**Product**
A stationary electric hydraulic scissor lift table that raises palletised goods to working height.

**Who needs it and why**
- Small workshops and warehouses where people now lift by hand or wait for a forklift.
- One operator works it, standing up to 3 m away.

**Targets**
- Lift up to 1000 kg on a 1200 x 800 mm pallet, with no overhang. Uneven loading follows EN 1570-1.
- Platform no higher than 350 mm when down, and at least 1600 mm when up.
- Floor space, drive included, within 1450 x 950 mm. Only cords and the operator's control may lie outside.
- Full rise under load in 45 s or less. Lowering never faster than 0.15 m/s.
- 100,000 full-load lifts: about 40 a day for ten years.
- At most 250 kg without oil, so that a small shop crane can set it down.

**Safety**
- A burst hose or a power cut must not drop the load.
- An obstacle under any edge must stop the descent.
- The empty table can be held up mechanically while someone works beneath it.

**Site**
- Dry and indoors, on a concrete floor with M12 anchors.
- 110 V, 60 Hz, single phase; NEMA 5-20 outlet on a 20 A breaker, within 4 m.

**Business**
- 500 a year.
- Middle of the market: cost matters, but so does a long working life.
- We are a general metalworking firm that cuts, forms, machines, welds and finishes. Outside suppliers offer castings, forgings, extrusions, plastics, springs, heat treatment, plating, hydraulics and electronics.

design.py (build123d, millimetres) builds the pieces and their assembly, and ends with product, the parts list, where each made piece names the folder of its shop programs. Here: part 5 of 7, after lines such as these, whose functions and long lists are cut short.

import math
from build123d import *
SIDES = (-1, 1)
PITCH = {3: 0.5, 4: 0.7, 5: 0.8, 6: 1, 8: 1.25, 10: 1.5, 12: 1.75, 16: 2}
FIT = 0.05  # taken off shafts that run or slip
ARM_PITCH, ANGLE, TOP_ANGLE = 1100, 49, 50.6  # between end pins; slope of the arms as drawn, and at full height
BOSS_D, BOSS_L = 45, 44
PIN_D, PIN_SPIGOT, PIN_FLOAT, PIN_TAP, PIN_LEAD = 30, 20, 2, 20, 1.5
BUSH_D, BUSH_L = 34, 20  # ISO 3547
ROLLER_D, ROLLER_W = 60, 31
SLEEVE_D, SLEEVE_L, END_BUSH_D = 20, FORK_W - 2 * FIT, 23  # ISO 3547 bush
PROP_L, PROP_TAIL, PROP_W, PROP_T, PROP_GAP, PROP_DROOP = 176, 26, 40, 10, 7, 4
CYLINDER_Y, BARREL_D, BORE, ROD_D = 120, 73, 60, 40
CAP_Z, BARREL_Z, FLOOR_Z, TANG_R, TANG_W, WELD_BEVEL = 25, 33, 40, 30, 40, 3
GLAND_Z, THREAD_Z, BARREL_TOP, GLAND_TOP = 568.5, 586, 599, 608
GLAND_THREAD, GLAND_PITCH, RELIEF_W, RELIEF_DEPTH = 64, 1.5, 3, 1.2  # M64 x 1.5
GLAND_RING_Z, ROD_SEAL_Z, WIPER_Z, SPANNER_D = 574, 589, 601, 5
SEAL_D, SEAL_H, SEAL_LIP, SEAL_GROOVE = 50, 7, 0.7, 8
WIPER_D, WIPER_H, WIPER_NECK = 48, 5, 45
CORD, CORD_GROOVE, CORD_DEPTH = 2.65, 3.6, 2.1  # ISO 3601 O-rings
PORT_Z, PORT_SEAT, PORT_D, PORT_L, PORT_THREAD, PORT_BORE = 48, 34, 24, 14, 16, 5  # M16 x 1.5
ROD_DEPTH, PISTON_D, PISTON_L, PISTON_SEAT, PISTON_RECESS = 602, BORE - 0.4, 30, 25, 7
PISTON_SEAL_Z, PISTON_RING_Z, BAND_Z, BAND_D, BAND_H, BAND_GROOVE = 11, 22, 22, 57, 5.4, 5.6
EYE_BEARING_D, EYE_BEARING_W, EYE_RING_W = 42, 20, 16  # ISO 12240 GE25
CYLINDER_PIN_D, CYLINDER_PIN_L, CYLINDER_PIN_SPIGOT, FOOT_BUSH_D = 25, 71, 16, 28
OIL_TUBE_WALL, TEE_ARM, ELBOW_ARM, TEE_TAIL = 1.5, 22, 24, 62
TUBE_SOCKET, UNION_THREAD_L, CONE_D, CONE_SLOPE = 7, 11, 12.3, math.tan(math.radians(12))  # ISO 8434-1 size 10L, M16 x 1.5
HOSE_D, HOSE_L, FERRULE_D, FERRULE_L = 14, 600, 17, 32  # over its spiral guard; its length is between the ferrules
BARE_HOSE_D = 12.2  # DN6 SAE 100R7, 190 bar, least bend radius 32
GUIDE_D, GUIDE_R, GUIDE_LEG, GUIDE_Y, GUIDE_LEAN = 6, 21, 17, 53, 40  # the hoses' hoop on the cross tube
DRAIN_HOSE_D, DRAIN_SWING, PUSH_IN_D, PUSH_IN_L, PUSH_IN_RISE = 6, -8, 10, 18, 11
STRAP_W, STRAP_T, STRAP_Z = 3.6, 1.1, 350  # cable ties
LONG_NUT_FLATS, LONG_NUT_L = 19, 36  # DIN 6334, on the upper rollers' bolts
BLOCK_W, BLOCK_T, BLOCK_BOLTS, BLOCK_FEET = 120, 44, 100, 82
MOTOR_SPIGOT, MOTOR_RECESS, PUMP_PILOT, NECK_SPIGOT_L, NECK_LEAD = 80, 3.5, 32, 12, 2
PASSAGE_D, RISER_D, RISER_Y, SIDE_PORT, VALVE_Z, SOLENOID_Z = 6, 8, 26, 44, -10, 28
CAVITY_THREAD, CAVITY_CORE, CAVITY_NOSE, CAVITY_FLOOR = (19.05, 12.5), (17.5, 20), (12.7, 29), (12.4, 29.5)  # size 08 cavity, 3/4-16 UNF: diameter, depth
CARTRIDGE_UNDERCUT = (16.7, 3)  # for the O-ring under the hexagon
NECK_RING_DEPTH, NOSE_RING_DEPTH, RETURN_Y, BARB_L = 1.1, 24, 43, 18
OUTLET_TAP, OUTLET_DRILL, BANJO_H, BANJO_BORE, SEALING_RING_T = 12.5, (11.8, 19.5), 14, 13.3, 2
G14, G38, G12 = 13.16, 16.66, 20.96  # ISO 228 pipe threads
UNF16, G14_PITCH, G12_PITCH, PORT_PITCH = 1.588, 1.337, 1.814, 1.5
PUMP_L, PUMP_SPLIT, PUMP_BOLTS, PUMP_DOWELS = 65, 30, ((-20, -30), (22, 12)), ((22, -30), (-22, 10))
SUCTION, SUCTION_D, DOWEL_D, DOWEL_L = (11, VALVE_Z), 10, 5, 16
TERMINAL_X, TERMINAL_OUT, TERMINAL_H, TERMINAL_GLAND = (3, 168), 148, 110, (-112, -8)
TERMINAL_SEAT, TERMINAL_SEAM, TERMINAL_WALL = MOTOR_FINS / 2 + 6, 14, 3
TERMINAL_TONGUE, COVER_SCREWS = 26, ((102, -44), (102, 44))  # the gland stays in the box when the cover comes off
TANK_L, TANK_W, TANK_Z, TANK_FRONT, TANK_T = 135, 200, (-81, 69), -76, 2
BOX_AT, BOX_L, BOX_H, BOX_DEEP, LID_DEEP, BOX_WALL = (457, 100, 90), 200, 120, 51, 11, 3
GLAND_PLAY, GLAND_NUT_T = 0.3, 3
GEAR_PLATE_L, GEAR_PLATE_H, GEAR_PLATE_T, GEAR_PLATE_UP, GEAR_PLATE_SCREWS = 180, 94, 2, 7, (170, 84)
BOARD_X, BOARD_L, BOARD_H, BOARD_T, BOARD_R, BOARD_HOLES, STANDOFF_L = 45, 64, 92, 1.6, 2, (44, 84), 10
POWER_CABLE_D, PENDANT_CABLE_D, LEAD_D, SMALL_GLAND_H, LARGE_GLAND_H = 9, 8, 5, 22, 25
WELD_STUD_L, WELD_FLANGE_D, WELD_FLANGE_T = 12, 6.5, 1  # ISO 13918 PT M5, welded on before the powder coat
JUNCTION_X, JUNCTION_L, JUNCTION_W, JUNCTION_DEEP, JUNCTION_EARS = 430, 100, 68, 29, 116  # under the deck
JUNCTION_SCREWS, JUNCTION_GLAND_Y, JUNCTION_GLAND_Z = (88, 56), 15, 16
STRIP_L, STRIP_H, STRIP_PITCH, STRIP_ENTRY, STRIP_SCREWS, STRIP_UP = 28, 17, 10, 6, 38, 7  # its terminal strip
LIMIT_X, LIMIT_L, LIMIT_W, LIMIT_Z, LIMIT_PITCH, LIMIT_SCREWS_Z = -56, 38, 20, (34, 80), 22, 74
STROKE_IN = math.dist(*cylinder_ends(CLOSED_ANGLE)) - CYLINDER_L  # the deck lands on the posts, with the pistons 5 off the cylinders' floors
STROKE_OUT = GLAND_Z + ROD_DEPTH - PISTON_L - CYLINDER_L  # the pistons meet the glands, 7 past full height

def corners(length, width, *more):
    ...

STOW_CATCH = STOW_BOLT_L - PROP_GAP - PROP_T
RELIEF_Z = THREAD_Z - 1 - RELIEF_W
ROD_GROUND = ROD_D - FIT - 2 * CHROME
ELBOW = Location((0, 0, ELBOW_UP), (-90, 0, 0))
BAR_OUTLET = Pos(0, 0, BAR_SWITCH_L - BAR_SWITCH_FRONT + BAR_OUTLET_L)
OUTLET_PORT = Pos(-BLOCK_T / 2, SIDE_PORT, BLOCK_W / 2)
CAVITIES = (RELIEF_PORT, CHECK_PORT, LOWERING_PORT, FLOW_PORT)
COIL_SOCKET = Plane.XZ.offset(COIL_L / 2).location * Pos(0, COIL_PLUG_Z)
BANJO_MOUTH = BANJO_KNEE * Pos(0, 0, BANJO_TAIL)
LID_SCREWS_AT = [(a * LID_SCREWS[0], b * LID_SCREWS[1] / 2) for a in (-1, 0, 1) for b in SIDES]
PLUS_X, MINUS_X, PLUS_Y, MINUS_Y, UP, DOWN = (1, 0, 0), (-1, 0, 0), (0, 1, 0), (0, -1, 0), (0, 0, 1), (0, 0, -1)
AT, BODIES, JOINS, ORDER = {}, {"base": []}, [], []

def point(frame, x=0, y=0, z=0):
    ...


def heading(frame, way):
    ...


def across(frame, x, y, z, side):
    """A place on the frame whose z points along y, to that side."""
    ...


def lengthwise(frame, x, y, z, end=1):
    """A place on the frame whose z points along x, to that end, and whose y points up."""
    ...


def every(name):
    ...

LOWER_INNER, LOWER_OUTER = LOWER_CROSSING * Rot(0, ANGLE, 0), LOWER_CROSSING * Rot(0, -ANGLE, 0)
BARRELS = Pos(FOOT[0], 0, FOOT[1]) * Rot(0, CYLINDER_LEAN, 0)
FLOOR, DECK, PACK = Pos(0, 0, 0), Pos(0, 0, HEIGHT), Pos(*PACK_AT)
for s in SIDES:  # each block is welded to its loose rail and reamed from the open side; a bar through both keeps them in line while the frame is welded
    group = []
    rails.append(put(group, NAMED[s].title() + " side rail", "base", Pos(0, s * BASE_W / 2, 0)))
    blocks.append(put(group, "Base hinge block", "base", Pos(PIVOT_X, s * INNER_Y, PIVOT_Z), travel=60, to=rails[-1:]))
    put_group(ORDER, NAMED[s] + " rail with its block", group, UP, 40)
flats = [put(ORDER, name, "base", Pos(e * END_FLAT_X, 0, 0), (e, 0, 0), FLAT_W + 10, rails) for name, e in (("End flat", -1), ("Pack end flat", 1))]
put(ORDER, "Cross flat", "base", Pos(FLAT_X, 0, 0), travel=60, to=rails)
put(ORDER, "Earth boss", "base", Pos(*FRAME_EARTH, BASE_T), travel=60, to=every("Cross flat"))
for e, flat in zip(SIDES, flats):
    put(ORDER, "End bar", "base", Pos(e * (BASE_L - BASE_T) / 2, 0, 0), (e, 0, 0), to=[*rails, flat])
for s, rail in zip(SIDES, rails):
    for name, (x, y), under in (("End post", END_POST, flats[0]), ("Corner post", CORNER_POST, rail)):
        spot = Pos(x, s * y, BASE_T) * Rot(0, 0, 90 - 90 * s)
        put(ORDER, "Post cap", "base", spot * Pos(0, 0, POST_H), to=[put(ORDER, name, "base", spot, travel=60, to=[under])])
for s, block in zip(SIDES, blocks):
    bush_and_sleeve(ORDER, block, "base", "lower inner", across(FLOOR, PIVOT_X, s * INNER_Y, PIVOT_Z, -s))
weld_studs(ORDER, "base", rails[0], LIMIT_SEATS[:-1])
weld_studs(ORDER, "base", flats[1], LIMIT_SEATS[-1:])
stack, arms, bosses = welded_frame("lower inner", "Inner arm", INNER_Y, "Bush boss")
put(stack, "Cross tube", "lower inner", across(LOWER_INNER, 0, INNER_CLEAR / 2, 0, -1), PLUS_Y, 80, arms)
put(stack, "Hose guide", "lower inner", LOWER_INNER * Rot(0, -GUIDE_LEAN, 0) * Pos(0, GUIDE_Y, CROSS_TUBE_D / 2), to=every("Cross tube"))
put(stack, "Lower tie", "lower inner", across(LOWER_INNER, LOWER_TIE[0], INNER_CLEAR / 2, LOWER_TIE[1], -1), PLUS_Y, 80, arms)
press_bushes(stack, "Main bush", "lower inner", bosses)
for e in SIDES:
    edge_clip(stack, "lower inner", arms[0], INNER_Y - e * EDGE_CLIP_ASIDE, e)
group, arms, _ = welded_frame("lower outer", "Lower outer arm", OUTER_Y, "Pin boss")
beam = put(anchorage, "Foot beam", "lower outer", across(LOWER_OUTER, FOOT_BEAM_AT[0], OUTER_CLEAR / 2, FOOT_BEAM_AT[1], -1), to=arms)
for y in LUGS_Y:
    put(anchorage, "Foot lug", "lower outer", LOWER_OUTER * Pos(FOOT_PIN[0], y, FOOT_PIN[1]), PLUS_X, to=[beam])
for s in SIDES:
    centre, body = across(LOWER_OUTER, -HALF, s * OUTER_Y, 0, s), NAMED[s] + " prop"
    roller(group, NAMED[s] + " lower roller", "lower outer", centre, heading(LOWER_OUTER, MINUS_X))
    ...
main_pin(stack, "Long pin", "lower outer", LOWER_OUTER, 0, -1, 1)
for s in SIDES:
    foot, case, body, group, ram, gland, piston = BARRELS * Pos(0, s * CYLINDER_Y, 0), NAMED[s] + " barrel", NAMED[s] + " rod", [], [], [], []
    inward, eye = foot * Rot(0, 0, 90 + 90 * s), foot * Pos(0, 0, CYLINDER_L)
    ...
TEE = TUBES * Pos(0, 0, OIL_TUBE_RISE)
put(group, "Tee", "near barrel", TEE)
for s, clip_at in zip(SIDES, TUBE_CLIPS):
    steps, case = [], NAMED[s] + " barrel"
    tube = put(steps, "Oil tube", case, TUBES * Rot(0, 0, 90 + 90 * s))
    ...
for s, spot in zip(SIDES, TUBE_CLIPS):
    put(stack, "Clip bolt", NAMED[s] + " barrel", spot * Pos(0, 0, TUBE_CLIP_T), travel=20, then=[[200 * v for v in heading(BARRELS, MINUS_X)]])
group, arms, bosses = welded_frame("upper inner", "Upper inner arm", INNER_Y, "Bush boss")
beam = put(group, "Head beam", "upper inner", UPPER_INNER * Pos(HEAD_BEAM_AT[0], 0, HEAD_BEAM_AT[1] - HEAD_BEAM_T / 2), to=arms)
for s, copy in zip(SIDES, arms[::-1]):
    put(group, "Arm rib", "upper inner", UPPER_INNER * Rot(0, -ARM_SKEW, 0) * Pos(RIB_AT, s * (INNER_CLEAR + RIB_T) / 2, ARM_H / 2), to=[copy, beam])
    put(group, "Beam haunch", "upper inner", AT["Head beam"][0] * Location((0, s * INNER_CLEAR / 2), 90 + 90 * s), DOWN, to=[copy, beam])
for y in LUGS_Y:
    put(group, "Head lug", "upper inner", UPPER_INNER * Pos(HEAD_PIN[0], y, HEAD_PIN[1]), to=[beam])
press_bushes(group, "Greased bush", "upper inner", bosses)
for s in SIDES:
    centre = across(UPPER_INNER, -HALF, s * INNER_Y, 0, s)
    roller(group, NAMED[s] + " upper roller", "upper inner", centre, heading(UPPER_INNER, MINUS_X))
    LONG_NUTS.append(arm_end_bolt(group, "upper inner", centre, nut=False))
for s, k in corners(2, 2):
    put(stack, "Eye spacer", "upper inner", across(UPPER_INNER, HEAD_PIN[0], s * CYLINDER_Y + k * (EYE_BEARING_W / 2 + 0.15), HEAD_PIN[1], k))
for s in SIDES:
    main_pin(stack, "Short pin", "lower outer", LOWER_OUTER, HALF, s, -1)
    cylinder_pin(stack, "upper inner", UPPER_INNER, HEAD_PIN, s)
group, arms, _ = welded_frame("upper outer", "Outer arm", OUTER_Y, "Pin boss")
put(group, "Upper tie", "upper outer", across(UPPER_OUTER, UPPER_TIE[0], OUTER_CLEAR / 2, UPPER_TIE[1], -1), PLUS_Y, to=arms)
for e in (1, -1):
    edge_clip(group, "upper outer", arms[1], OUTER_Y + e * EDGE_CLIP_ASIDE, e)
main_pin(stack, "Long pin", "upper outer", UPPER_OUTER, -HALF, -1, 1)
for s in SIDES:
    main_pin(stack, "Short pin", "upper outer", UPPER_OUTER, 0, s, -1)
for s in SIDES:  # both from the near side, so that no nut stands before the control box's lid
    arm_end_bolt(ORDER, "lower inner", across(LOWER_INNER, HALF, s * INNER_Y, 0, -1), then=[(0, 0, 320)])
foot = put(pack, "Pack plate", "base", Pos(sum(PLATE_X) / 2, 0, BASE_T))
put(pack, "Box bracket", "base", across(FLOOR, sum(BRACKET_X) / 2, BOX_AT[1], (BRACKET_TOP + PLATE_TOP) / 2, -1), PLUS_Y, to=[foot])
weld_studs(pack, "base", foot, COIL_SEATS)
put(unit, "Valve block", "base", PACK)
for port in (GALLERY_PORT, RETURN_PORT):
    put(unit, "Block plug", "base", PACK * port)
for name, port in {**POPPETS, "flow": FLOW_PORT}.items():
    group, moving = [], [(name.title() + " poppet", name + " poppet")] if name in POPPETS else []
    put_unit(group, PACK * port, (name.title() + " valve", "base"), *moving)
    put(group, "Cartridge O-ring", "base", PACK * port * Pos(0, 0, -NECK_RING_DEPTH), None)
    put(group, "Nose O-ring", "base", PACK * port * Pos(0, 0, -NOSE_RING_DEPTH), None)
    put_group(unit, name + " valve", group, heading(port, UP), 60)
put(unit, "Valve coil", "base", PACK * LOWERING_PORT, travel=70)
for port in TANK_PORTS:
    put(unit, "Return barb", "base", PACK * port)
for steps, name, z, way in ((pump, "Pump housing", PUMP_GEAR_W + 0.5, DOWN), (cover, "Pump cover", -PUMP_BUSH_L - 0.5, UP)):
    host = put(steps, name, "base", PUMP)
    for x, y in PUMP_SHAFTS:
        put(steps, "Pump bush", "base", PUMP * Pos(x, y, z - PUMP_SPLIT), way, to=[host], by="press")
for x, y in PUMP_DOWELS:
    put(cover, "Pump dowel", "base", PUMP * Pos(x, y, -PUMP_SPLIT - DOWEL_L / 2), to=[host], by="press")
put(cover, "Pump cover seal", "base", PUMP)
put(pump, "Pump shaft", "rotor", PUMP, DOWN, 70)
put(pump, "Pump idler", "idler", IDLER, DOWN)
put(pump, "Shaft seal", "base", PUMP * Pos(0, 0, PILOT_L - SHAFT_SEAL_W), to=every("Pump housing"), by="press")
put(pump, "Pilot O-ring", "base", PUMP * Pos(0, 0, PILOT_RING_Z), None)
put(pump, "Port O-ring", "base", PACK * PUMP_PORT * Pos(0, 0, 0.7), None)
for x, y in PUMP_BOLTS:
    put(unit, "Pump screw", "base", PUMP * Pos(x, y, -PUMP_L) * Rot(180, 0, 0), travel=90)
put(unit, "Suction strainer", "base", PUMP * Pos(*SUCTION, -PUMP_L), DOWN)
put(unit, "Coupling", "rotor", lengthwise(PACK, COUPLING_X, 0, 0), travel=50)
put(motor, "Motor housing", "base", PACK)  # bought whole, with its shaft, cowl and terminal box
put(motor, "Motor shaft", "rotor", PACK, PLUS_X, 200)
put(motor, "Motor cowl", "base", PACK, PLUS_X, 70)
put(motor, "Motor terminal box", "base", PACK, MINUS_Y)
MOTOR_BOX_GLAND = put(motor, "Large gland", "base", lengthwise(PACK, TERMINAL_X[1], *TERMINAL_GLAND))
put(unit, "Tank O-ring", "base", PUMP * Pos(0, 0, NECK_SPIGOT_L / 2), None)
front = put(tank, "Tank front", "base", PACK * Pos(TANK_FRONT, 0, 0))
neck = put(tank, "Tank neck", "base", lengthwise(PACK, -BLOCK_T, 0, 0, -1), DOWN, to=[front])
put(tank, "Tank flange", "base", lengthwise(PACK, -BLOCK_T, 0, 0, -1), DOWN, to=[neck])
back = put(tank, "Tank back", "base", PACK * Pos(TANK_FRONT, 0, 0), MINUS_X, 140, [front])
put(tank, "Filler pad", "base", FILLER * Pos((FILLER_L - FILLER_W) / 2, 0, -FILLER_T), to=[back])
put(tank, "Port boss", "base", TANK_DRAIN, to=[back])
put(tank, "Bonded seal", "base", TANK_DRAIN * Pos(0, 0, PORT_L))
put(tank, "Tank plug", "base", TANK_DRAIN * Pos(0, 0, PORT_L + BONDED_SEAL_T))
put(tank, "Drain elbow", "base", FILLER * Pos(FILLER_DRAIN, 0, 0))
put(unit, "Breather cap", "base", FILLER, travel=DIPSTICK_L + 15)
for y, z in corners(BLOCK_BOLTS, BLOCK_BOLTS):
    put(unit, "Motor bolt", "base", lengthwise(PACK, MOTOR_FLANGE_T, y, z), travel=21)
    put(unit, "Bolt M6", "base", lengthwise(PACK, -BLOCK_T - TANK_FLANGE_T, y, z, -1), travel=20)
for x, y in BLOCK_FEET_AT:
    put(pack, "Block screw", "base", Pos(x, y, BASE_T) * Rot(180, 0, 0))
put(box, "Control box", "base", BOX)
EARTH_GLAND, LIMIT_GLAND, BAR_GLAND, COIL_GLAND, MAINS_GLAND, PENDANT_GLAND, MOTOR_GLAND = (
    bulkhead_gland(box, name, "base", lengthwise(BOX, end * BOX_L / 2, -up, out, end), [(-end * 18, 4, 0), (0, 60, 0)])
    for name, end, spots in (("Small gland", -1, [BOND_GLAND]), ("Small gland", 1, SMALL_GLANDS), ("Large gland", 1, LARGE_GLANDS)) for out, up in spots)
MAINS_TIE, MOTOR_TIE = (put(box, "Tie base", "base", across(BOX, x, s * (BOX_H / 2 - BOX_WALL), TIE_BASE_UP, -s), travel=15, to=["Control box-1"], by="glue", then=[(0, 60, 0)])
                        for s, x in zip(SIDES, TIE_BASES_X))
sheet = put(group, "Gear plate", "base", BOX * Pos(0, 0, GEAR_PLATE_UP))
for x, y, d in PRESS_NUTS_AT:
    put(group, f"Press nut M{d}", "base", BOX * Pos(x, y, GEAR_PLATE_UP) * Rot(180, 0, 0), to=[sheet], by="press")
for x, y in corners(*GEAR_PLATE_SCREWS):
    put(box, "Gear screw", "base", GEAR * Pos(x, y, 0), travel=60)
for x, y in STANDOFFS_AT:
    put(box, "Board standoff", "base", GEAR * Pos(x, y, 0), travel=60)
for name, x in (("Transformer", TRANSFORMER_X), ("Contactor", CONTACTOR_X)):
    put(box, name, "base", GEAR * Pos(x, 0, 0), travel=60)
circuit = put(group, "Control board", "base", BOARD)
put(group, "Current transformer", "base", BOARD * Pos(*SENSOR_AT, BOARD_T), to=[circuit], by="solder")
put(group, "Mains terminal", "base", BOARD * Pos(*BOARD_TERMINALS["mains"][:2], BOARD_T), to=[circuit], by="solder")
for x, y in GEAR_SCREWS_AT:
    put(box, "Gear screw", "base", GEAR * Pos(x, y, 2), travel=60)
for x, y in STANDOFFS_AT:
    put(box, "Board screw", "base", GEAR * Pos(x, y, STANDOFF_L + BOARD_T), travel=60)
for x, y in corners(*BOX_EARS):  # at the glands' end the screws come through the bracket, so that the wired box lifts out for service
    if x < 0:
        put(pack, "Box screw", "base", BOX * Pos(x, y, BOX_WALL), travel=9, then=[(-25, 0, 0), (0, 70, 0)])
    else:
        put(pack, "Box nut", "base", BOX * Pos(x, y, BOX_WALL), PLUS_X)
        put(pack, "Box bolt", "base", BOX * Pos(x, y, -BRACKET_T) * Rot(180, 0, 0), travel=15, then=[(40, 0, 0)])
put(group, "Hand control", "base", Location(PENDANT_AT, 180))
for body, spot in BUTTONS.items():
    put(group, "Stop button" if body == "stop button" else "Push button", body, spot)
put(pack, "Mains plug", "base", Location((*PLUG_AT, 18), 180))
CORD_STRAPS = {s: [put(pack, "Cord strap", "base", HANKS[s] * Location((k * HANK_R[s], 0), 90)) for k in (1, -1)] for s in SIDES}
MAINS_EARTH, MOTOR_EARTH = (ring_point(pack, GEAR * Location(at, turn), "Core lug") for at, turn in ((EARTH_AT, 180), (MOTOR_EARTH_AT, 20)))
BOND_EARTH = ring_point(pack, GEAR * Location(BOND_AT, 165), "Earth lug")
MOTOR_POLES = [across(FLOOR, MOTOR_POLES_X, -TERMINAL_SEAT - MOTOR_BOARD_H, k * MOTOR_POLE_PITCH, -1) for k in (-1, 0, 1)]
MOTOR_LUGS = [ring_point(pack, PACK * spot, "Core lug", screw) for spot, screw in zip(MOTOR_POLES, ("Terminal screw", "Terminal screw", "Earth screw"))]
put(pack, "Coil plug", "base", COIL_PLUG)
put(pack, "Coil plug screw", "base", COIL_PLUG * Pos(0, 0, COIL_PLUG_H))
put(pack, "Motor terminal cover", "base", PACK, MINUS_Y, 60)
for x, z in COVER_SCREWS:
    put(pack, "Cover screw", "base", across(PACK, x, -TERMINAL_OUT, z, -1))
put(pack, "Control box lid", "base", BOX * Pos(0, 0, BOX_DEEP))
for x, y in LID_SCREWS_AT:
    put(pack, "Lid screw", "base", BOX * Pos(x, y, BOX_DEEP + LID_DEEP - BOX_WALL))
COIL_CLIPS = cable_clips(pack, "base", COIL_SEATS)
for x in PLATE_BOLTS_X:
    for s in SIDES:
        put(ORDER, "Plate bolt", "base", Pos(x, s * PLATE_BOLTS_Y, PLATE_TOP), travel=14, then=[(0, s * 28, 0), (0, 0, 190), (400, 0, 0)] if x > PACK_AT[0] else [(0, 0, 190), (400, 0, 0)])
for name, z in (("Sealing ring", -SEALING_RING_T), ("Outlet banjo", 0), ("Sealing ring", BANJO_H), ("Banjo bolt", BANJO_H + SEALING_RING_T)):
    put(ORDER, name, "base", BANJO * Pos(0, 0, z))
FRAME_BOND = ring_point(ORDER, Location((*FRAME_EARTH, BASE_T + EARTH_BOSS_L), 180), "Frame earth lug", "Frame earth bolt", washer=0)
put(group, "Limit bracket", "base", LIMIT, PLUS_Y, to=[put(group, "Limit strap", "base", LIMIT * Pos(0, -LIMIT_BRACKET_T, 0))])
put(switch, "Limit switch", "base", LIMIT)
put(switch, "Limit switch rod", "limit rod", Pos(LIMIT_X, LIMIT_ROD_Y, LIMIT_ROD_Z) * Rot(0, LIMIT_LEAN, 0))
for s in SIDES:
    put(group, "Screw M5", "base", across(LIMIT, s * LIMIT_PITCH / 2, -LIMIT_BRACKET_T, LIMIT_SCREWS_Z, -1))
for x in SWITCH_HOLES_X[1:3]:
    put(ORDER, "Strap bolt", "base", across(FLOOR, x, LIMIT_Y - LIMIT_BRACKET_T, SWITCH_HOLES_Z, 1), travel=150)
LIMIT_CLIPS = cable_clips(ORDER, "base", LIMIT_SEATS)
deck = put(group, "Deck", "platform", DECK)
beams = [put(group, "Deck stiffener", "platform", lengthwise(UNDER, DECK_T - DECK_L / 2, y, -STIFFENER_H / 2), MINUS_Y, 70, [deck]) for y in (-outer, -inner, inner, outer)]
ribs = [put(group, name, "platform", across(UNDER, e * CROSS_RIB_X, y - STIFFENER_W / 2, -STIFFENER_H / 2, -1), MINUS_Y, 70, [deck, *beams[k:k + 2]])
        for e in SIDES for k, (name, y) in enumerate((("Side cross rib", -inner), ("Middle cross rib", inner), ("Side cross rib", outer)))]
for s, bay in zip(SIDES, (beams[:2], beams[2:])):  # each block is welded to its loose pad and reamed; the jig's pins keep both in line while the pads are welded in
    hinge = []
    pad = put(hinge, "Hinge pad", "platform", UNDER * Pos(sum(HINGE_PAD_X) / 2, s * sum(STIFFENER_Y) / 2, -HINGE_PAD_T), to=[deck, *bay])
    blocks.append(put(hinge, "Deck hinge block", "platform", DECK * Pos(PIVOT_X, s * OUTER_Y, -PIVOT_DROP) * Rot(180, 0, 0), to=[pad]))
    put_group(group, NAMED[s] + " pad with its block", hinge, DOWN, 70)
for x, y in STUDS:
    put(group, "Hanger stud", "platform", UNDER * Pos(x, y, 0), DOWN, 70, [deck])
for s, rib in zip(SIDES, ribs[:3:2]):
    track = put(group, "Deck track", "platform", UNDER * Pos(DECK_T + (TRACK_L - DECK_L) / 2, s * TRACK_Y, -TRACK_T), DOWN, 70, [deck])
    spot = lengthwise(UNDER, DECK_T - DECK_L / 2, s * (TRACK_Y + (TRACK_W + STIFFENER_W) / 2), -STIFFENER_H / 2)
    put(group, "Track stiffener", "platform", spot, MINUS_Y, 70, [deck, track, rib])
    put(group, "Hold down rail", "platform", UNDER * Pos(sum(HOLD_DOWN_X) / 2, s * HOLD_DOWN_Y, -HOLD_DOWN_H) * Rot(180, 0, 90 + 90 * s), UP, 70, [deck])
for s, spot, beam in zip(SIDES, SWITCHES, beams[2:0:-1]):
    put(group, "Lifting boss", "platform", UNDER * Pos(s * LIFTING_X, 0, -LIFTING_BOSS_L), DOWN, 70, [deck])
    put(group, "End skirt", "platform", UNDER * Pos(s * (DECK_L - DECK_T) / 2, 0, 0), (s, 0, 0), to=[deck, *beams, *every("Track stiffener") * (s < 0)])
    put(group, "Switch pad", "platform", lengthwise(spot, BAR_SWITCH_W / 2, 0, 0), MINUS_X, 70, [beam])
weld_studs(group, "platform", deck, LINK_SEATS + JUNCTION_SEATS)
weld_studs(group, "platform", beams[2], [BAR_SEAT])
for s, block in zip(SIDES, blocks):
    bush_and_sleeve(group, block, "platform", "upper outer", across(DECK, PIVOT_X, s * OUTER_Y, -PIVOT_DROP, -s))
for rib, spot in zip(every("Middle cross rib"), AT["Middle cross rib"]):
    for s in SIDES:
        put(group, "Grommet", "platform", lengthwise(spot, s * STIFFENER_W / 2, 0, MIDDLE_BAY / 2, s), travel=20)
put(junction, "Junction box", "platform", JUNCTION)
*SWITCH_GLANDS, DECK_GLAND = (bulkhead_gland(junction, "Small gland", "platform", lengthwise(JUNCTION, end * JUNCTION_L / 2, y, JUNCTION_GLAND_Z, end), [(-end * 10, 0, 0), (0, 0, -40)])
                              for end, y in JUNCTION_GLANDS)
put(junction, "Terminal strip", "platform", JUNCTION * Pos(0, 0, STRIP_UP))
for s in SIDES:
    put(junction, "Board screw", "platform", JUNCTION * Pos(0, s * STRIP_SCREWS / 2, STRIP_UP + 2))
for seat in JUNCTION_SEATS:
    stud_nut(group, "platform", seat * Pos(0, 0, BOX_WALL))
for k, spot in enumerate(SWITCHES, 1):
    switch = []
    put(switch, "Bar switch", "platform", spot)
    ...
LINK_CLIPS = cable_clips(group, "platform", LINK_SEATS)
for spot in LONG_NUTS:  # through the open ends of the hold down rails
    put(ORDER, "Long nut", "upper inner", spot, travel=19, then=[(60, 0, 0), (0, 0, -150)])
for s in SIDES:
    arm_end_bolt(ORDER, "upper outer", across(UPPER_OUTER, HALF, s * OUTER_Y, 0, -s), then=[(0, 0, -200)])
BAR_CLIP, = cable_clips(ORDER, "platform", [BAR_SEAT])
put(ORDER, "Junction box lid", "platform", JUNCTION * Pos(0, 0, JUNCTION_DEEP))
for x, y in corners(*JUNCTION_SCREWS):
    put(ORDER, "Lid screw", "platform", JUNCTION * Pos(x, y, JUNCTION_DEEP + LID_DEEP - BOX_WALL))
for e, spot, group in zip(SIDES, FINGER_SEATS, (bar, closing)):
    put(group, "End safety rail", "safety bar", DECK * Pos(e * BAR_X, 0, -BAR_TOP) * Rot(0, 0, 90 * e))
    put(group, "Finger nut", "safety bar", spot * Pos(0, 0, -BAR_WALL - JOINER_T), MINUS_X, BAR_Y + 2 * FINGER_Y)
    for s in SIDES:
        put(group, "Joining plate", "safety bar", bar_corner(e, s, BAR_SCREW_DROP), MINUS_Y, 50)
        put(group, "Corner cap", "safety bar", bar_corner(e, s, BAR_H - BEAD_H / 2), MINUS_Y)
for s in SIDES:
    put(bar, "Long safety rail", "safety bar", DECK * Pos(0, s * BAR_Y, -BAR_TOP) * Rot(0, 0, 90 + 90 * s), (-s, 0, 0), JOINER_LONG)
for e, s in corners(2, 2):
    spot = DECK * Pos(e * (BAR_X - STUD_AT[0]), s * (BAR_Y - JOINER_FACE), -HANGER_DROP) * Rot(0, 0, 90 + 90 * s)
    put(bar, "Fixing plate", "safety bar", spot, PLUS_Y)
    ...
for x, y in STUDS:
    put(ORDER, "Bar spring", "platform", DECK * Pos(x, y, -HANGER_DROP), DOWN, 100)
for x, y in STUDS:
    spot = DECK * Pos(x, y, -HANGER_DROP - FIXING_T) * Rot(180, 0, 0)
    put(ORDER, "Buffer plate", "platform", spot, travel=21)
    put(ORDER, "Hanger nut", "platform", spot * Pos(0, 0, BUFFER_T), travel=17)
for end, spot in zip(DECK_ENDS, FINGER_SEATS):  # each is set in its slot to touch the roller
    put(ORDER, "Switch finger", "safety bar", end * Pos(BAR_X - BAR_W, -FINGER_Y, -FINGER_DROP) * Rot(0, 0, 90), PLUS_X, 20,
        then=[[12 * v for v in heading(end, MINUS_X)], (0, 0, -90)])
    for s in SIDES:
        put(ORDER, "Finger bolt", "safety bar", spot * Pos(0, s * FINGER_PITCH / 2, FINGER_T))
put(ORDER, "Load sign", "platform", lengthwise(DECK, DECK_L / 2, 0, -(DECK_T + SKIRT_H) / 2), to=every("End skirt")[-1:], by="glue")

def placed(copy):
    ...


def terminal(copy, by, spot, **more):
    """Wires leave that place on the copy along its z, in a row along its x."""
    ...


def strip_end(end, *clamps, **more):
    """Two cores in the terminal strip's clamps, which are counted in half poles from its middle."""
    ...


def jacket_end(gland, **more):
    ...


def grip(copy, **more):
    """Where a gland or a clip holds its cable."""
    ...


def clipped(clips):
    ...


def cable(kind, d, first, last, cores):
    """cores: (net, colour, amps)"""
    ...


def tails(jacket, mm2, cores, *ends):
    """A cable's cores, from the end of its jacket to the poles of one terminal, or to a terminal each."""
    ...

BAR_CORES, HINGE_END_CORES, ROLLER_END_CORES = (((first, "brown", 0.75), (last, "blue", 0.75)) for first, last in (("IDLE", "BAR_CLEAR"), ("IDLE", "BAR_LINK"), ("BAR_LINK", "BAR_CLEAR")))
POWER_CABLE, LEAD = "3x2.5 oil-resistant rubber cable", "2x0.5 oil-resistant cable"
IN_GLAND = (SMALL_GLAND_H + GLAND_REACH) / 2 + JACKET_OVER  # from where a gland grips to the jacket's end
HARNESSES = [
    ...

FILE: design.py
    {"name": "Roller end switch lead", "after": every("Switch screw")[-1],
     "ends": {"switch": terminal("Bar switch-1", "lead", BAR_OUTLET), "jacket": jacket_end(SWITCH_GLANDS[0]), "strip": strip_end(-1, 1.5, -1.5)},
     "holds": {"gland": grip(SWITCH_GLANDS[0]), **clipped(LINK_CLIPS)},
     "runs": [["switch", 147, "clip1", 146, "clip2", 500, *[point(spot) for spot in AT["Grommet"]], "clip3", 146, "gland", IN_GLAND, "jacket", 29, "strip"]],
     "cables": [cable(LEAD, LEAD_D, "switch", "jacket", ROLLER_END_CORES)],
     "wires": tails("jacket", 0.5, ROLLER_END_CORES, "strip")},
    {"name": "Hinge end switch lead", "after": every("Switch screw")[-1],
     "ends": {"switch": terminal("Bar switch-2", "lead", BAR_OUTLET), "jacket": jacket_end(SWITCH_GLANDS[1]), "strip": strip_end(1, 0.5, 1.5)},
     "holds": {"gland": grip(SWITCH_GLANDS[1])},
     "runs": [["switch", 70, "gland", IN_GLAND, "jacket", 26, "strip"]],
     "cables": [cable(LEAD, LEAD_D, "switch", "jacket", HINGE_END_CORES)],
     "wires": tails("jacket", 0.5, HINGE_END_CORES, "strip")},
]


# ---------------------------------------------------------------- oil hoses


def hose(name, after, kind, d, first, last, via, cover=None, **holds):
    run = ["first", *via, "last"]
    return {"name": name, "after": after, "ends": {"first": first, "last": last}, "holds": holds, "runs": [{"via": run, "cover": cover} if cover else run],
            "cables": [{"kind": kind, "d": d, "from": "first", "to": "last"}]}


def push_in(elbow, outlet=FLOOR):
    return terminal(elbow, "fitting", across(outlet, 0, PUSH_IN_L, PUSH_IN_RISE, 1))


def on_barrel(tie):
    return {"by": tie, "at": point(placed(tie), (BARREL_D + DRAIN_HOSE_D) / 2), "along": heading(BARRELS, UP)}


def in_hoop(aside):
    """Side by side over the cross tube. As the table closes, the hoses' slack bows out between the rams."""
    return point(LOWER_INNER, 0, GUIDE_Y + aside, 47)


DRAIN_HOSE = "black PU hose 6x4"
HOSES = [
    hose("Pressure hose", "Banjo bolt-1", "grey hydraulic hose DN6 SAE 100R7", BARE_HOSE_D, terminal("Outlet banjo-1", "fitting", BANJO_MOUTH), terminal("Tee-1", "fitting", Pos(0, 0, TEE_TAIL)),
         [HOSE_L, [205, -62, 195], [170, -55, 250], [190, 0, 360], [225, 30, 440], in_hoop(-7)], "grey spiral"),  # the guard slides in the hoop
    hose("Drain hose", "Banjo bolt-1", DRAIN_HOSE, DRAIN_HOSE_D, push_in("Drain elbow-2"), push_in("Double drain elbow-1", Location((0, 0, PUSH_IN_RISE), DRAIN_SWING)),
         [745, [156, -45, 200], [195, 10, 310], [220, 50, 430], in_hoop(14), point(TEE, 0, 14, TEE_TAIL), point(BARRELS, 4, 51, 214), "tie", 257], tie=on_barrel("Barrel tie-3")),
    hose("Rod side hose", "Clip bolt-2", DRAIN_HOSE, DRAIN_HOSE_D, push_in("Drain elbow-1"), push_in("Double drain elbow-1"),
         [196, "near", 255, point(BARRELS, 0, 0, STRAP_Z - 80), "far", 196], near=on_barrel("Barrel tie-1"), far=on_barrel("Barrel tie-2")),
]
# Both returns hang free in the tank, and end under the oil
CABLES = [{"d": 9, "finish": "white plastic", "through": [["base", point(spot, 0, 0, 4), heading(spot, UP)], ["base", point(PACK, -95, s * RETURN_Y, VALVE_Z - 4), [-0.66, 0.3 * s, -0.69]],
                                                         ["base", point(PACK, -140, s * 70, TANK_Z[0] + 6), [0, 0.7 * s, -0.7]]]} for s, spot in zip(SIDES, AT["Return barb"])]


# ---------------------------------------------------------------- pieces and joints

YELLOW, BLACK, ZINC, SILVER = "#f2c200 paint", "#161616 paint", "zinc steel", "#b9bbbe paint"
S235, S355, DC01, C45, CRMO, IRON = "mild steel S235", "structural steel S355", "steel DC01", "steel C45", "alloy steel 42CrMo4", "ductile iron"
MOTOR = "single-phase power pack motor, frame 80, 1.1 kW, 110 V 60 Hz, 3400 rpm, with thermal protector"
GEAR_PUMP = "power pack gear pump, 1.6 cm3, tang drive, 210 bar"
CHECK_VALVE = "cartridge valve size 8, poppet check, 3/4-16 UNF, 12 L/min"
RELIEF_VALVE = "cartridge valve size 8, short relief set to 125 bar, 3/4-16 UNF"
SOLENOID = "cartridge valve size 8, solenoid 2/2 normally closed, screen and manual override, short coil 24 V DC 18 W, 3/4-16 UNF"
ENCLOSURE = "flanged enclosure 200 x 120 x 62, IP65"
JUNCTION_BOX = "flanged enclosure 100 x 68 x 40, IP65"
PENDANT = "pendant station, up, down and emergency stop, 24 V"
ROD_SWITCH = "limit switch with settable spring rod lever, trips at 18 degrees, 1 NC, 240 V 3 A, with 2 m of oil-resistant lead"
PLUNGER_SWITCH = "sealed limit switch with roller plunger, 1 NC with positive opening (IEC 60947-5-1 K), opens at 1.8, forced at 3, travel 6.5, 24 V DC 2.8 A, with 1 m of lead"


def made(material, finish, *names, **more):
    return {name: {"folder": name.lower().replace(" ", "_"), "material": material, "finish": finish, **more} for name in names}


def bought(name, material, finish, grams, **more):
    return {"bought": name, "material": material, "finish": finish, "grams": grams, **more}


def thread(d, pitch, spot, depth, male=False):
    """From the spot's origin along its -z."""
    return {"male": male, "d": d, "pitch": pitch, "from": point(spot), "to": point(spot, 0, 0, -depth)}


def dry_bush(size, grams):
    return bought("wrapped composite bush " + size, "mild steel strip with sintered bronze and PTFE lining", "tin-plated steel", grams)


def cartridge_valve(name, grams):
    return bought(name, "steel", ZINC, grams, threads=[thread(CAVITY_THREAD[0], UNF16, Pos(0, 0, -CARTRIDGE_UNDERCUT[1]), 7.5, True)])


PIECES = {
    **made(S235, YELLOW, "Near side rail", "Far side rail", "End bar", "End flat", "Pack end flat", "Cross flat", "Earth boss", "End post", "Corner post", "Post cap",
           "Deck", "End skirt", "Deck stiffener", "Track stiffener", "Side cross rib", "Middle cross rib", "Deck track", "Hold down rail", "Hinge pad", "Lifting boss", "Hanger stud", "Switch pad"),
    **made(S355, YELLOW, "Base hinge block", "Deck hinge block"),
    **made(S355, BLACK, "Inner arm", "Lower outer arm", "Upper inner arm", "Outer arm", "Bush boss", "Pin boss", "Keeper boss", "Cross tube", "Lower tie", "Upper tie",
           "Foot beam", "Head beam", "Beam haunch", "Arm rib", "Arm doubler", "Foot lug", "Head lug", "Prop", "Cylinder base", "Port boss", "Rod eye"),
    **made(S355, BLACK, "Barrel", threads=[thread(GLAND_THREAD, GLAND_PITCH, Pos(0, 0, BARREL_TOP), BARREL_TOP - RELIEF_Z - RELIEF_W)]),
    **made(IRON, BLACK, "Cylinder gland", threads=[thread(GLAND_THREAD, GLAND_PITCH, Pos(0, 0, BARREL_TOP - RELIEF_W), BARREL_TOP - THREAD_Z - RELIEF_W, True)]),
    **made(IRON, "steel", "Piston"),
    **made(C45, "chrome", "Piston rod"),
    **made(C45, "blackened steel", "Coupling"),
    **made(CRMO, BLACK, "Long pin", "Short pin"),
    **made(CRMO, ZINC, "Cylinder pin"),
    **made(C45, ZINC, "Roller", "Pivot sleeve", "Prop bush"),
    **made(S235, BLACK, "Pin keeper", "Hose guide", "Clip boss", "Pack plate", "Box bracket", "Tank neck", "Tank flange", "Filler pad", "Limit strap", "Limit bracket"),
    **made(S235, ZINC, "Cylinder pin keeper", "Pin end plate", "Oil tube", "Joining plate", "Fixing plate", "Buffer plate", "Switch finger", "Finger nut"),
    **made(S235, "blackened steel", "Eye spacer"),
    **made(DC01, BLACK, "Tank front", "Tank back"),
    **made("galvanised steel DX51D", ZINC, "Gear plate"),
    **made("aluminium 6063-T6", "aluminium", "Long safety rail", "End safety rail"),
    **made("aluminium 6061-T6", "aluminium", "Valve block", threads=[thread(G14, G14_PITCH, OUTLET_PORT, OUTLET_TAP)]),
    **made("PA6", "dark grey plastic", "Corner cap"),
    **made("spring steel", ZINC, "Bar spring"),
    **made("FR4", "green", "Control board"),
    "Main bush": dry_bush("30 x 34 x 20", 30),
    "Greased bush": bought("wrapped bimetal bush 30 x 34 x 20 with grease pockets, ISO 3547, 140 MPa oscillating", "mild steel strip with sintered bronze lining", "bronze", 32),
    "Pin nipple": bought("flush grease nipple M6, DIN 3405 A", "steel", "blackened steel", 2, threads=[thread(6, 1, FLOOR, 6, True)]),
    "Cylinder foot bush": dry_bush("25 x 28 x 20", 19),
    "Arm end bush": dry_bush("20 x 23 x 20", 15),
    "Shim ring": bought("shim ring 30 x 42 x 1.5, steel, DIN 988", "steel strip, cold rolled", "steel", 8),
    "Eye bearing": bought("spherical plain bearing GE25ES, 25 x 42 x 20", "bearing steel 100Cr6", "blackened steel", 115),
    "Grease nipple": bought("straight cone-head grease nipple M6", "steel", ZINC, 3, threads=[thread(6, 1, FLOOR, 5.5, True)]),
    "Rod seal": bought("hydraulic rod seal 40 x 50 x 7, polyurethane u-cup, 400 bar", "rubber PU", "blue", 5),
    "Piston seal": bought("hydraulic piston seal 50 x 60 x 7, polyurethane u-cup, 400 bar", "rubber PU", "blue", 6),
    "Wiper": bought("rod wiper 40 x 48 x 5/8, polyurethane", "rubber PU", "black rubber", 3),
    "Wear band": bought("guide tape 5.4 x 1.5, bronze-filled PTFE, cut for bore 60", "PTFE", "brown", 4, flexible=True),
    "Piston circlip": bought("shaft circlip DIN 471 25 x 1.2, groove 23.9 x 1.3", "spring steel", "blackened steel", 2, flexible=True),
    "Eye circlip": bought("bore circlip DIN 472 42 x 1.75, groove 44.5 x 1.85", "spring steel", "blackened steel", 6, flexible=True),
    "Gland O-ring": {"bought": "ORING 55x2.65", "material": "rubber NBR"},
    "Piston O-ring": {"bought": "ORING 25x2.65", "material": "rubber NBR"},
    "Tank O-ring": {"bought": "ORING 99x2.65", "material": "rubber NBR"},
    "Port O-ring": {"bought": "ORING 6x1.8", "material": "rubber NBR"},
    "Pilot O-ring": {"bought": "ORING 27.3x2.65", "material": "rubber NBR"},
    "Cartridge O-ring": {"bought": "ORING 16.4x2.2", "material": "rubber NBR"},
    "Nose O-ring": {"bought": "ORING 9.5x1.8", "material": "rubber NBR"},
    "Shaft seal": bought("radial shaft seal DIN 3760 A 12 x 22 x 5, nitrile", "rubber NBR", "black rubber", 3),
    "Bonded seal": bought("bonded seal M16, 16.7 x 24 x 1.5, nitrile, 400 bar", "steel", ZINC, 2),
    "Sealing ring": bought("bonded seal for a G1/4 banjo, 13.7 x 20.6 x 2, 400 bar", "steel", ZINC, 2),
    "Tank plug": bought("screw plug DIN 908 M16 x 1.5, magnetic", "steel", ZINC, 24, threads=[thread(PORT_THREAD, PORT_PITCH, FLOOR, 12, True)]),
    "Burst valve": bought("hose burst valve in adjustable elbow M16 x 1.5, 10L cutting ring, 315 bar", "steel", ZINC, 80,
                          threads=[thread(PORT_THREAD, PORT_PITCH, spot, depth, True) for spot, depth in ((FLOOR, 12), (ELBOW * Pos(0, 0, ELBOW_ARM), UNION_THREAD_L))]),
    "Tee": bought("equal tee 10L cutting ring with DN6 hose end, 315 bar", "steel", ZINC, 135,
                  threads=[thread(PORT_THREAD, PORT_PITCH, across(FLOOR, 0, s * TEE_ARM, 0, s), UNION_THREAD_L, True) for s in SIDES]),
    "Tube clip": bought("rubber-lined P-clip DIN 3016, for 10 mm tube, band 12", "steel", ZINC, 7),
    "Cutting ring": bought("cutting ring ISO 8434-1 10L", "steel", ZINC, 3),
    "Union nut": bought("union nut ISO 8434-1 10L", "steel", ZINC, 17, threads=[thread(PORT_THREAD, PORT_PITCH, Pos(0, 0, 2.5), 10)]),
    "Outlet banjo": bought("banjo hose end DN6 for G1/4, bent stem, 315 bar", "steel", ZINC, 85),
    "Banjo bolt": bought("hollow banjo bolt G1/4 x 28", "steel", ZINC, 35, threads=[thread(G14, G14_PITCH, Pos(0, 0, -BANJO_H), 2 * SEALING_RING_T + 10, True)]),
    "Drain elbow": bought("push-in elbow M5 for 6 mm oil drain hose", "PBT", "black plastic", 5, threads=[thread(5, 0.8, FLOOR, 4, True)]),
    "Double drain elbow": bought("push-in double swivel elbow M5 for two 6 mm oil drain hoses", "PBT", "black plastic", 10, threads=[thread(5, 0.8, FLOOR, 4, True)]),
    "Barrel tie": bought("cable tie 3.6 x 300, nylon, 180 N", "PA66", "black plastic", 1.3, flexible=True),
    "Return barb": bought("hose barb fitting M8x1, hose 6 mm, straight, brass", "brass", "brass", 6, threads=[thread(8, 1, FLOOR, 8, True)]),
    "Block plug": bought("taper screw plug DIN906 M8x1, steel, hexagon socket 4", "steel", ZINC, 2, threads=[thread(8, 1, FLOOR, 8, True)]),
    "Check valve": cartridge_valve(CHECK_VALVE, 76),
    "Check poppet": bought(CHECK_VALVE, "hardened shaft steel", "steel", 5),

    "Relief valve": cartridge_valve(RELIEF_VALVE, 115),
    "Relief poppet": bought(RELIEF_VALVE, "hardened shaft steel", "steel", 5),
    "Flow valve": cartridge_valve("cartridge valve size 8, compensated flow control 5 L/min, 3/4-16 UNF", 100),
    "Lowering valve": cartridge_valve(SOLENOID, 113),
    "Lowering poppet": bought(SOLENOID, "hardened shaft steel", "steel", 17),
    "Valve coil": bought(SOLENOID, "PA6-GF30", "black plastic", 215, threads=[thread(3, PITCH[3], COIL_SOCKET, 6)]),
    "Coil plug": bought("valve plug EN 175301-803 (DIN 43650) form A, 2 poles and earth, 10 A, IP65, gland for 4 to 8 mm cable", "PA6-GF30", "black plastic", 23),
    "Pump housing": bought(GEAR_PUMP, "aluminium", "aluminium", 310),
    "Pump cover": bought(GEAR_PUMP, "aluminium", "aluminium", 370, threads=[thread(G38, G14_PITCH, Pos(*SUCTION, -PUMP_L) * Rot(180, 0, 0), 12.5)]),
    "Pump shaft": bought(GEAR_PUMP, "case-hardening steel 16MnCr5, hardened", "steel", 69),
    "Pump idler": bought(GEAR_PUMP, "case-hardening steel 16MnCr5, hardened", "steel", 51),
    "Pump bush": dry_bush("12 x 14 x 15", 5),
    "Pump dowel": {"bought": "ISO2338 5x16"},
    "Pump cover seal": bought("moulded cover seal of the gear pump", "rubber NBR", "black rubber", 0.5),
    "Suction strainer": bought("flat suction strainer, bottom entry, with G3/8 elbow pipe, 250 micron", "PA6", "white plastic", 45, threads=[thread(G38, G14_PITCH, Pos(0, 0, 11), 11, True)]),
    "Breather cap": bought("filler breather cap G1/2 with dipstick", "PA6", "black plastic", 15, threads=[thread(G12, G12_PITCH, FLOOR, 9, True)]),
    "Motor housing": bought(MOTOR, "aluminium", SILVER, 11200),
    "Motor shaft": bought(MOTOR, "steel C45", "blackened steel", 600),
    "Motor cowl": bought(MOTOR, "mild steel", SILVER, 350),
    "Motor terminal box": bought(MOTOR, "aluminium", SILVER, 560, threads=[
        thread(16, 1.5, lengthwise(FLOOR, TERMINAL_X[1], *TERMINAL_GLAND), TERMINAL_WALL),
        *[thread(4, PITCH[4], across(FLOOR, x, TERMINAL_WALL - TERMINAL_OUT, z, -1), 10) for x, z in COVER_SCREWS],
        *[thread(4, PITCH[4], spot, 8) for spot in MOTOR_POLES]]),
    "Motor terminal cover": bought(MOTOR, "aluminium", SILVER, 340),
    "Control box": bought(ENCLOSURE, "ABS V0", "#e4e4e2 plastic", 260, threads=[
        *[thread(4, 0.7, Pos(x, y, BOX_DEEP), 10) for x, y in LID_SCREWS_AT], *[thread(4, 0.7, Pos(x, y, GEAR_PLATE_UP), 5) for x, y in corners(*GEAR_PLATE_SCREWS)]]),
    "Control box lid": bought(ENCLOSURE, "ABS V0", "#e4e4e2 plastic", 95),
    "Junction box": bought(JUNCTION_BOX, "ABS V0", "#e4e4e2 plastic", 60, threads=[
        *[thread(4, PITCH[4], Pos(x, y, JUNCTION_DEEP), 10) for x, y in corners(*JUNCTION_SCREWS)], *[thread(3, PITCH[3], Pos(0, s * STRIP_SCREWS / 2, STRIP_UP), 5) for s in SIDES]]),
    "Junction box lid": bought(JUNCTION_BOX, "ABS V0", "#e4e4e2 plastic", 30),
    "Terminal strip": bought("spring clamp terminal strip with fixing flanges, 3 poles of 4 conductors, 0.08 to 2.5 mm2, 24 A", "PA66 V0", "grey plastic", 16),
    "Small gland": {"bought": "GLAND M12", "finish": "#e4e4e2 plastic"},
    "Large gland": {"bought": "GLAND M16", "finish": "#e4e4e2 plastic"},
    **{name + " gland nut": bought(f"cable gland lock nut M{d} x 1.5, nickel-plated brass", "brass", "chrome", grams, threads=[thread(d, 1.5, Pos(0, 0, GLAND_NUT_T), GLAND_NUT_T)])
       for name, d, grams in (("Small", 12, 2), ("Large", 16, 3))},
    "Mains terminal": bought("pluggable screw terminal, 4 poles, 630 V 12 A: header GMSTBVA 2,5/4-G-7,62 with plug GMSTB 2,5/4-ST-7,62", "PA66 V0", "green plastic", 12),
    "Transformer": bought("control transformer 110 V to 24 V with 18 V tap, 50 VA", "steel", "dark grey paint", 950),
    "Contactor": bought("miniature contactor 2-pole 30 A, for motors to 1.5 hp at 120 V (120 A starting), coil 24 V DC, two-level box terminals", "PA6-GF30 V0", "grey plastic", 190),
    "Current transformer": bought("current transformer AC1020, 20 A, 1000:1, for circuit boards", "PBT V0", "black plastic", 16),
    "Cable clip": bought("rubber-lined P-clip DIN 3016, for 5 mm cable, band 12, hole 7", "steel", ZINC, 4.8),
    "Weld stud": bought("weld stud M5 x 12, ISO 13918 PT, steel 4.8, copper plated", S235, "copper plated steel", 1.62,
                        threads=[thread(5, PITCH[5], Pos(0, 0, WELD_STUD_L), WELD_STUD_L - 2, True)]),
    "Grommet": bought("rubber grommet for a 12 mm hole, 12 x 8, 2 mm panel", "rubber", "black rubber", 0.95, flexible=True),
    "Edge clip": bought("push-on edge clip with steel claws and cable tie, for edges 3 to 6 thick", "PA66", "black plastic", 1.2),
    "Tie base": bought("self-adhesive cable tie base 19 x 19", "PA66", "white plastic", 0.8),
    "Earth lug": bought("toothed ring terminal M4 for 4 to 6 mm2", "copper", "tin-plated steel", 2),
    "Core lug": bought("angled ring terminal M4, 45 degrees, for 1.5 to 2.5 mm2", "copper", "tin-plated steel", 1),
    "Frame earth lug": bought("toothed ring terminal M6 for 4 to 6 mm2", "copper", "tin-plated steel", 3),
    "Board standoff": bought("hexagon standoff M3 x 10, male and female, brass", "brass", "brass", 2, threads=[thread(3, 0.5, FLOOR, 5, True), thread(3, 0.5, Pos(0, 0, STANDOFF_L), 6)]),
    "Limit switch": bought(ROD_SWITCH, "zinc", "#55585c paint", 130, threads=[thread(5, 0.8, across(FLOOR, s * LIMIT_PITCH / 2, 0, LIMIT_SCREWS_Z, -1), 9) for s in SIDES]),
    "Limit switch rod": bought(ROD_SWITCH, "stainless steel 304", "stainless steel", 10),
    "Bar switch": bought(PLUNGER_SWITCH, "PBT-GF30", "black plastic", 45),
    "Bar switch plunger": bought(PLUNGER_SWITCH, "steel", ZINC, 14),
    "Load sign": bought("printed self-adhesive sign 360 x 40 x 0.5, THIS EDGE MAX 500 kg", "PVC", "white plastic", 10),
    "Hand control": bought(PENDANT, "ABS V0", "yellow plastic", 280),
    "Push button": bought(PENDANT, "ABS", "black plastic", 20),
    "Stop button": bought(PENDANT, "ABS", "red plastic", 35),
    "Mains plug": bought("mains plug NEMA 5-20P, 125 V 20 A, on 4.9 m cord", "PVC", "black plastic", 70),
    "Cord strap": bought("hook-and-loop cable tie 20 x 200", "PA66", "black plastic", 3, flexible=True),
    "Spring washer": bought("spring lock washer M12, DIN 127 B, 12.2 x 21.1 x 2.5", "spring steel", ZINC, 4),
    "Lock washer": bought("spring lock washer M4, DIN 127 B, 4.1 x 7.6 x 0.9", "spring steel", ZINC, 0.2),
    "Arm end bolt": {"bought": "ISO4017 M12x60"},
    "Prop bolt": {"bought": "ISO4017 M12x80"},
    "Arm end nut": {"bought": "ISO4032 M12"},
    "Long nut": bought("hexagon coupling nut M12 x 36, DIN 6334", "steel", ZINC, 60, threads=[thread(12, PITCH[12], Pos(0, 0, LONG_NUT_L), LONG_NUT_L)]),
    "Prop washer": {"bought": "ISO7089 M12", "finish": "blackened steel"},
    "Stow bolt": {"bought": "ISO4017 M10x25 with nylon patch"},
    "Block screw": {"bought": "ISO7380 M10x20 with thread lock"},
    "Pin end bolt": {"bought": "ISO4017 M8x20 with thread lock"},
    "Keeper bolt": {"bought": "ISO4017 M8x20 with thread lock", "finish": "blackened steel"},
    "Cylinder pin bolt": {"bought": "ISO4017 M8x12 with thread lock"},
    "Plate bolt": {"bought": "ISO4017 M8x10 with thread lock"},
    "Pump screw": {"bought": "ISO4762 M8x80 with thread lock"},
    "Hanger nut": {"bought": "ISO7040 M8"},
    "Motor bolt": {"bought": "ISO4017 M6x20 with thread lock"},
    "Bolt M6": {"bought": "ISO4017 M6x16 with thread lock"},
    "Strap bolt": {"bought": "ISO4017 M6x10 with thread lock"},
    "Clip bolt": {"bought": "ISO4017 M6x12 with thread lock"},
    "Frame earth bolt": {"bought": "ISO4017 M6x12"},
    "Rail set screw": {"bought": "ISO4026 M5x8 with thread lock"},
    "Finger bolt": {"bought": "ISO4017 M5x10 with nylon patch"},
    "Screw M5": {"bought": "ISO7045 M5x10 with thread lock"},
    "Switch screw": {"bought": "ISO7045 M4x20 with nylon patch"},
    "Lid screw": {"bought": "ISO4762 M4x16"},
    "Box screw": {"bought": "ISO4017 M4x8 with nylon patch"},
    "Box bolt": {"bought": "ISO4017 M4x10 with nylon patch"},
    "Box nut": {"bought": "ISO4032 M4"},
    "Gear screw": {"bought": "ISO7045 M4x6 with nylon patch"},
    "Earth screw": {"bought": "ISO7045 M4x6"},
    "Terminal screw": {"bought": "ISO7045 M4x6"},
    "Stud washer": {"bought": "ISO7089 M5"},
    "Stud nut": {"bought": "ISO7040 M5"},
    "Cover screw": {"bought": "ISO7045 M4x12 with nylon patch"},
    "Coil plug screw": {"bought": "ISO7045 M3x35"},
    "Board screw": {"bought": "ISO7045 M3x6 with nylon patch"},
    "Press nut M4": {"bought": "CLINCH M4"},
    "Press nut M3": {"bought": "CLINCH M3"},
}


def fits(*features):
    """Each is (a point on the round face, its ISO 286 band or limits, its roughness)."""
    return {"general": "ISO 2768-mK", "features": [{"at": list(at), "size": size, "ra": ra} for at, size, ra in features]}


TOLERANCES = {
    "Barrel": fits(((BORE / 2, 0, GLAND_Z / 2), "H8", 0.4)),
    "Piston rod": fits(((ROD_GROUND / 2, 0, -ROD_DEPTH / 2), "h7", 0.2), (((PISTON_SEAT - FIT) / 2, 0, PISTON_RING_Z - ROD_DEPTH), "h8", 1.6)),
    "Cylinder gland": fits(((ROD_D / 2, 0, GLAND_RING_Z), "H8", 0.8), (((BORE - FIT) / 2, 0, (GLAND_RING_Z + THREAD_Z) / 2), "h8", 1.6),
                           ((BORE / 2 - CORD_DEPTH, 0, GLAND_RING_Z), "h9", 1.6), ((SEAL_D / 2, 0, ROD_SEAL_Z + SEAL_GROOVE / 2), "H9", 1.6),
                           ((WIPER_D / 2, 0, WIPER_Z + WIPER_H / 2), "H10", 1.6)),
    "Piston": fits(((PISTON_SEAT / 2, 0, PISTON_SEAL_Z), "H8", 1.6), ((PISTON_D / 2, 0, BAND_Z - 1), "h9", 1.6), ((PISTON_SEAT / 2 + CORD_DEPTH, 0, PISTON_RING_Z), "H9", 1.6),
                   ((SEAL_D / 2, 0, PISTON_SEAL_Z + SEAL_GROOVE / 2), "h9", 1.6), ((BAND_D / 2, 0, BAND_Z + BAND_GROOVE / 2), "h8", 1.6)),
    "Bush boss": fits(((BUSH_D / 2, 0, BOSS_L / 2), "H7", 1.6)),
    "Pin boss": fits(((PIN_D / 2, 0, BOSS_L / 2), "H8", 1.6)),
    "Roller": fits(((END_BUSH_D / 2, 0, ROLLER_W / 2), "H7", 1.6)),
    "Cylinder base": fits(((FOOT_BUSH_D / 2, 0, 0), "H7", 1.6), (((BORE - FIT) / 2, 0, (BARREL_Z + FLOOR_Z) / 2), "h9", 3.2)),
    "Rod eye": fits(((-EYE_BEARING_D / 2, 0, 0), [-0.025, 0], 1.6)),  # M7
    **{name: fits(((END_BUSH_D / 2, 0, 0), "H7", 1.6)) for name in ("Base hinge block", "Deck hinge block")},
    "Valve block": fits(((-BLOCK_T, 0, PUMP_PILOT / 2), "H7", 1.6), *[(point(port, CAVITY_NOSE[0] / 2, 0, -NOSE_RING_DEPTH), "H8", 0.8) for port in CAVITIES]),
    "Pivot sleeve": fits((((SLEEVE_D - FIT) / 2, 0, SLEEVE_L / 2), "h7", 0.4)),
    **{name: fits((((d - FIT) / 2, 0, -d), "h7", 0.4)) for name, d in (("Long pin", PIN_D), ("Short pin", PIN_D), ("Cylinder pin", CYLINDER_PIN_D))},
}


def joint(name, kind, on, moves, at, axis=PLUS_Y, **more):
    return {"name": name, "type": kind, "on": on, "moves": moves, "at": at, "axis": list(axis), **more}


PROP_REST = math.degrees(math.asin(ROLLER_D / 2 / math.hypot(PROP_L, PROP_W / 2)) - math.atan2(PROP_W / 2, PROP_L))  # its slope when it lies on the rail
PROP_SWING = 180 - ANGLE + PROP_DROOP + PROP_REST
PROP_FALL = {-1: 0, 1: ANGLE - PROP_DROOP + PROP_REST}  # the limit switch is in the near prop's way, though its rod would give a little more
STOW_TURNS = 360 * math.ceil(STOW_CATCH / PITCH[10])  # frees the prop
STROKE = [STROKE_IN, STROKE_OUT]
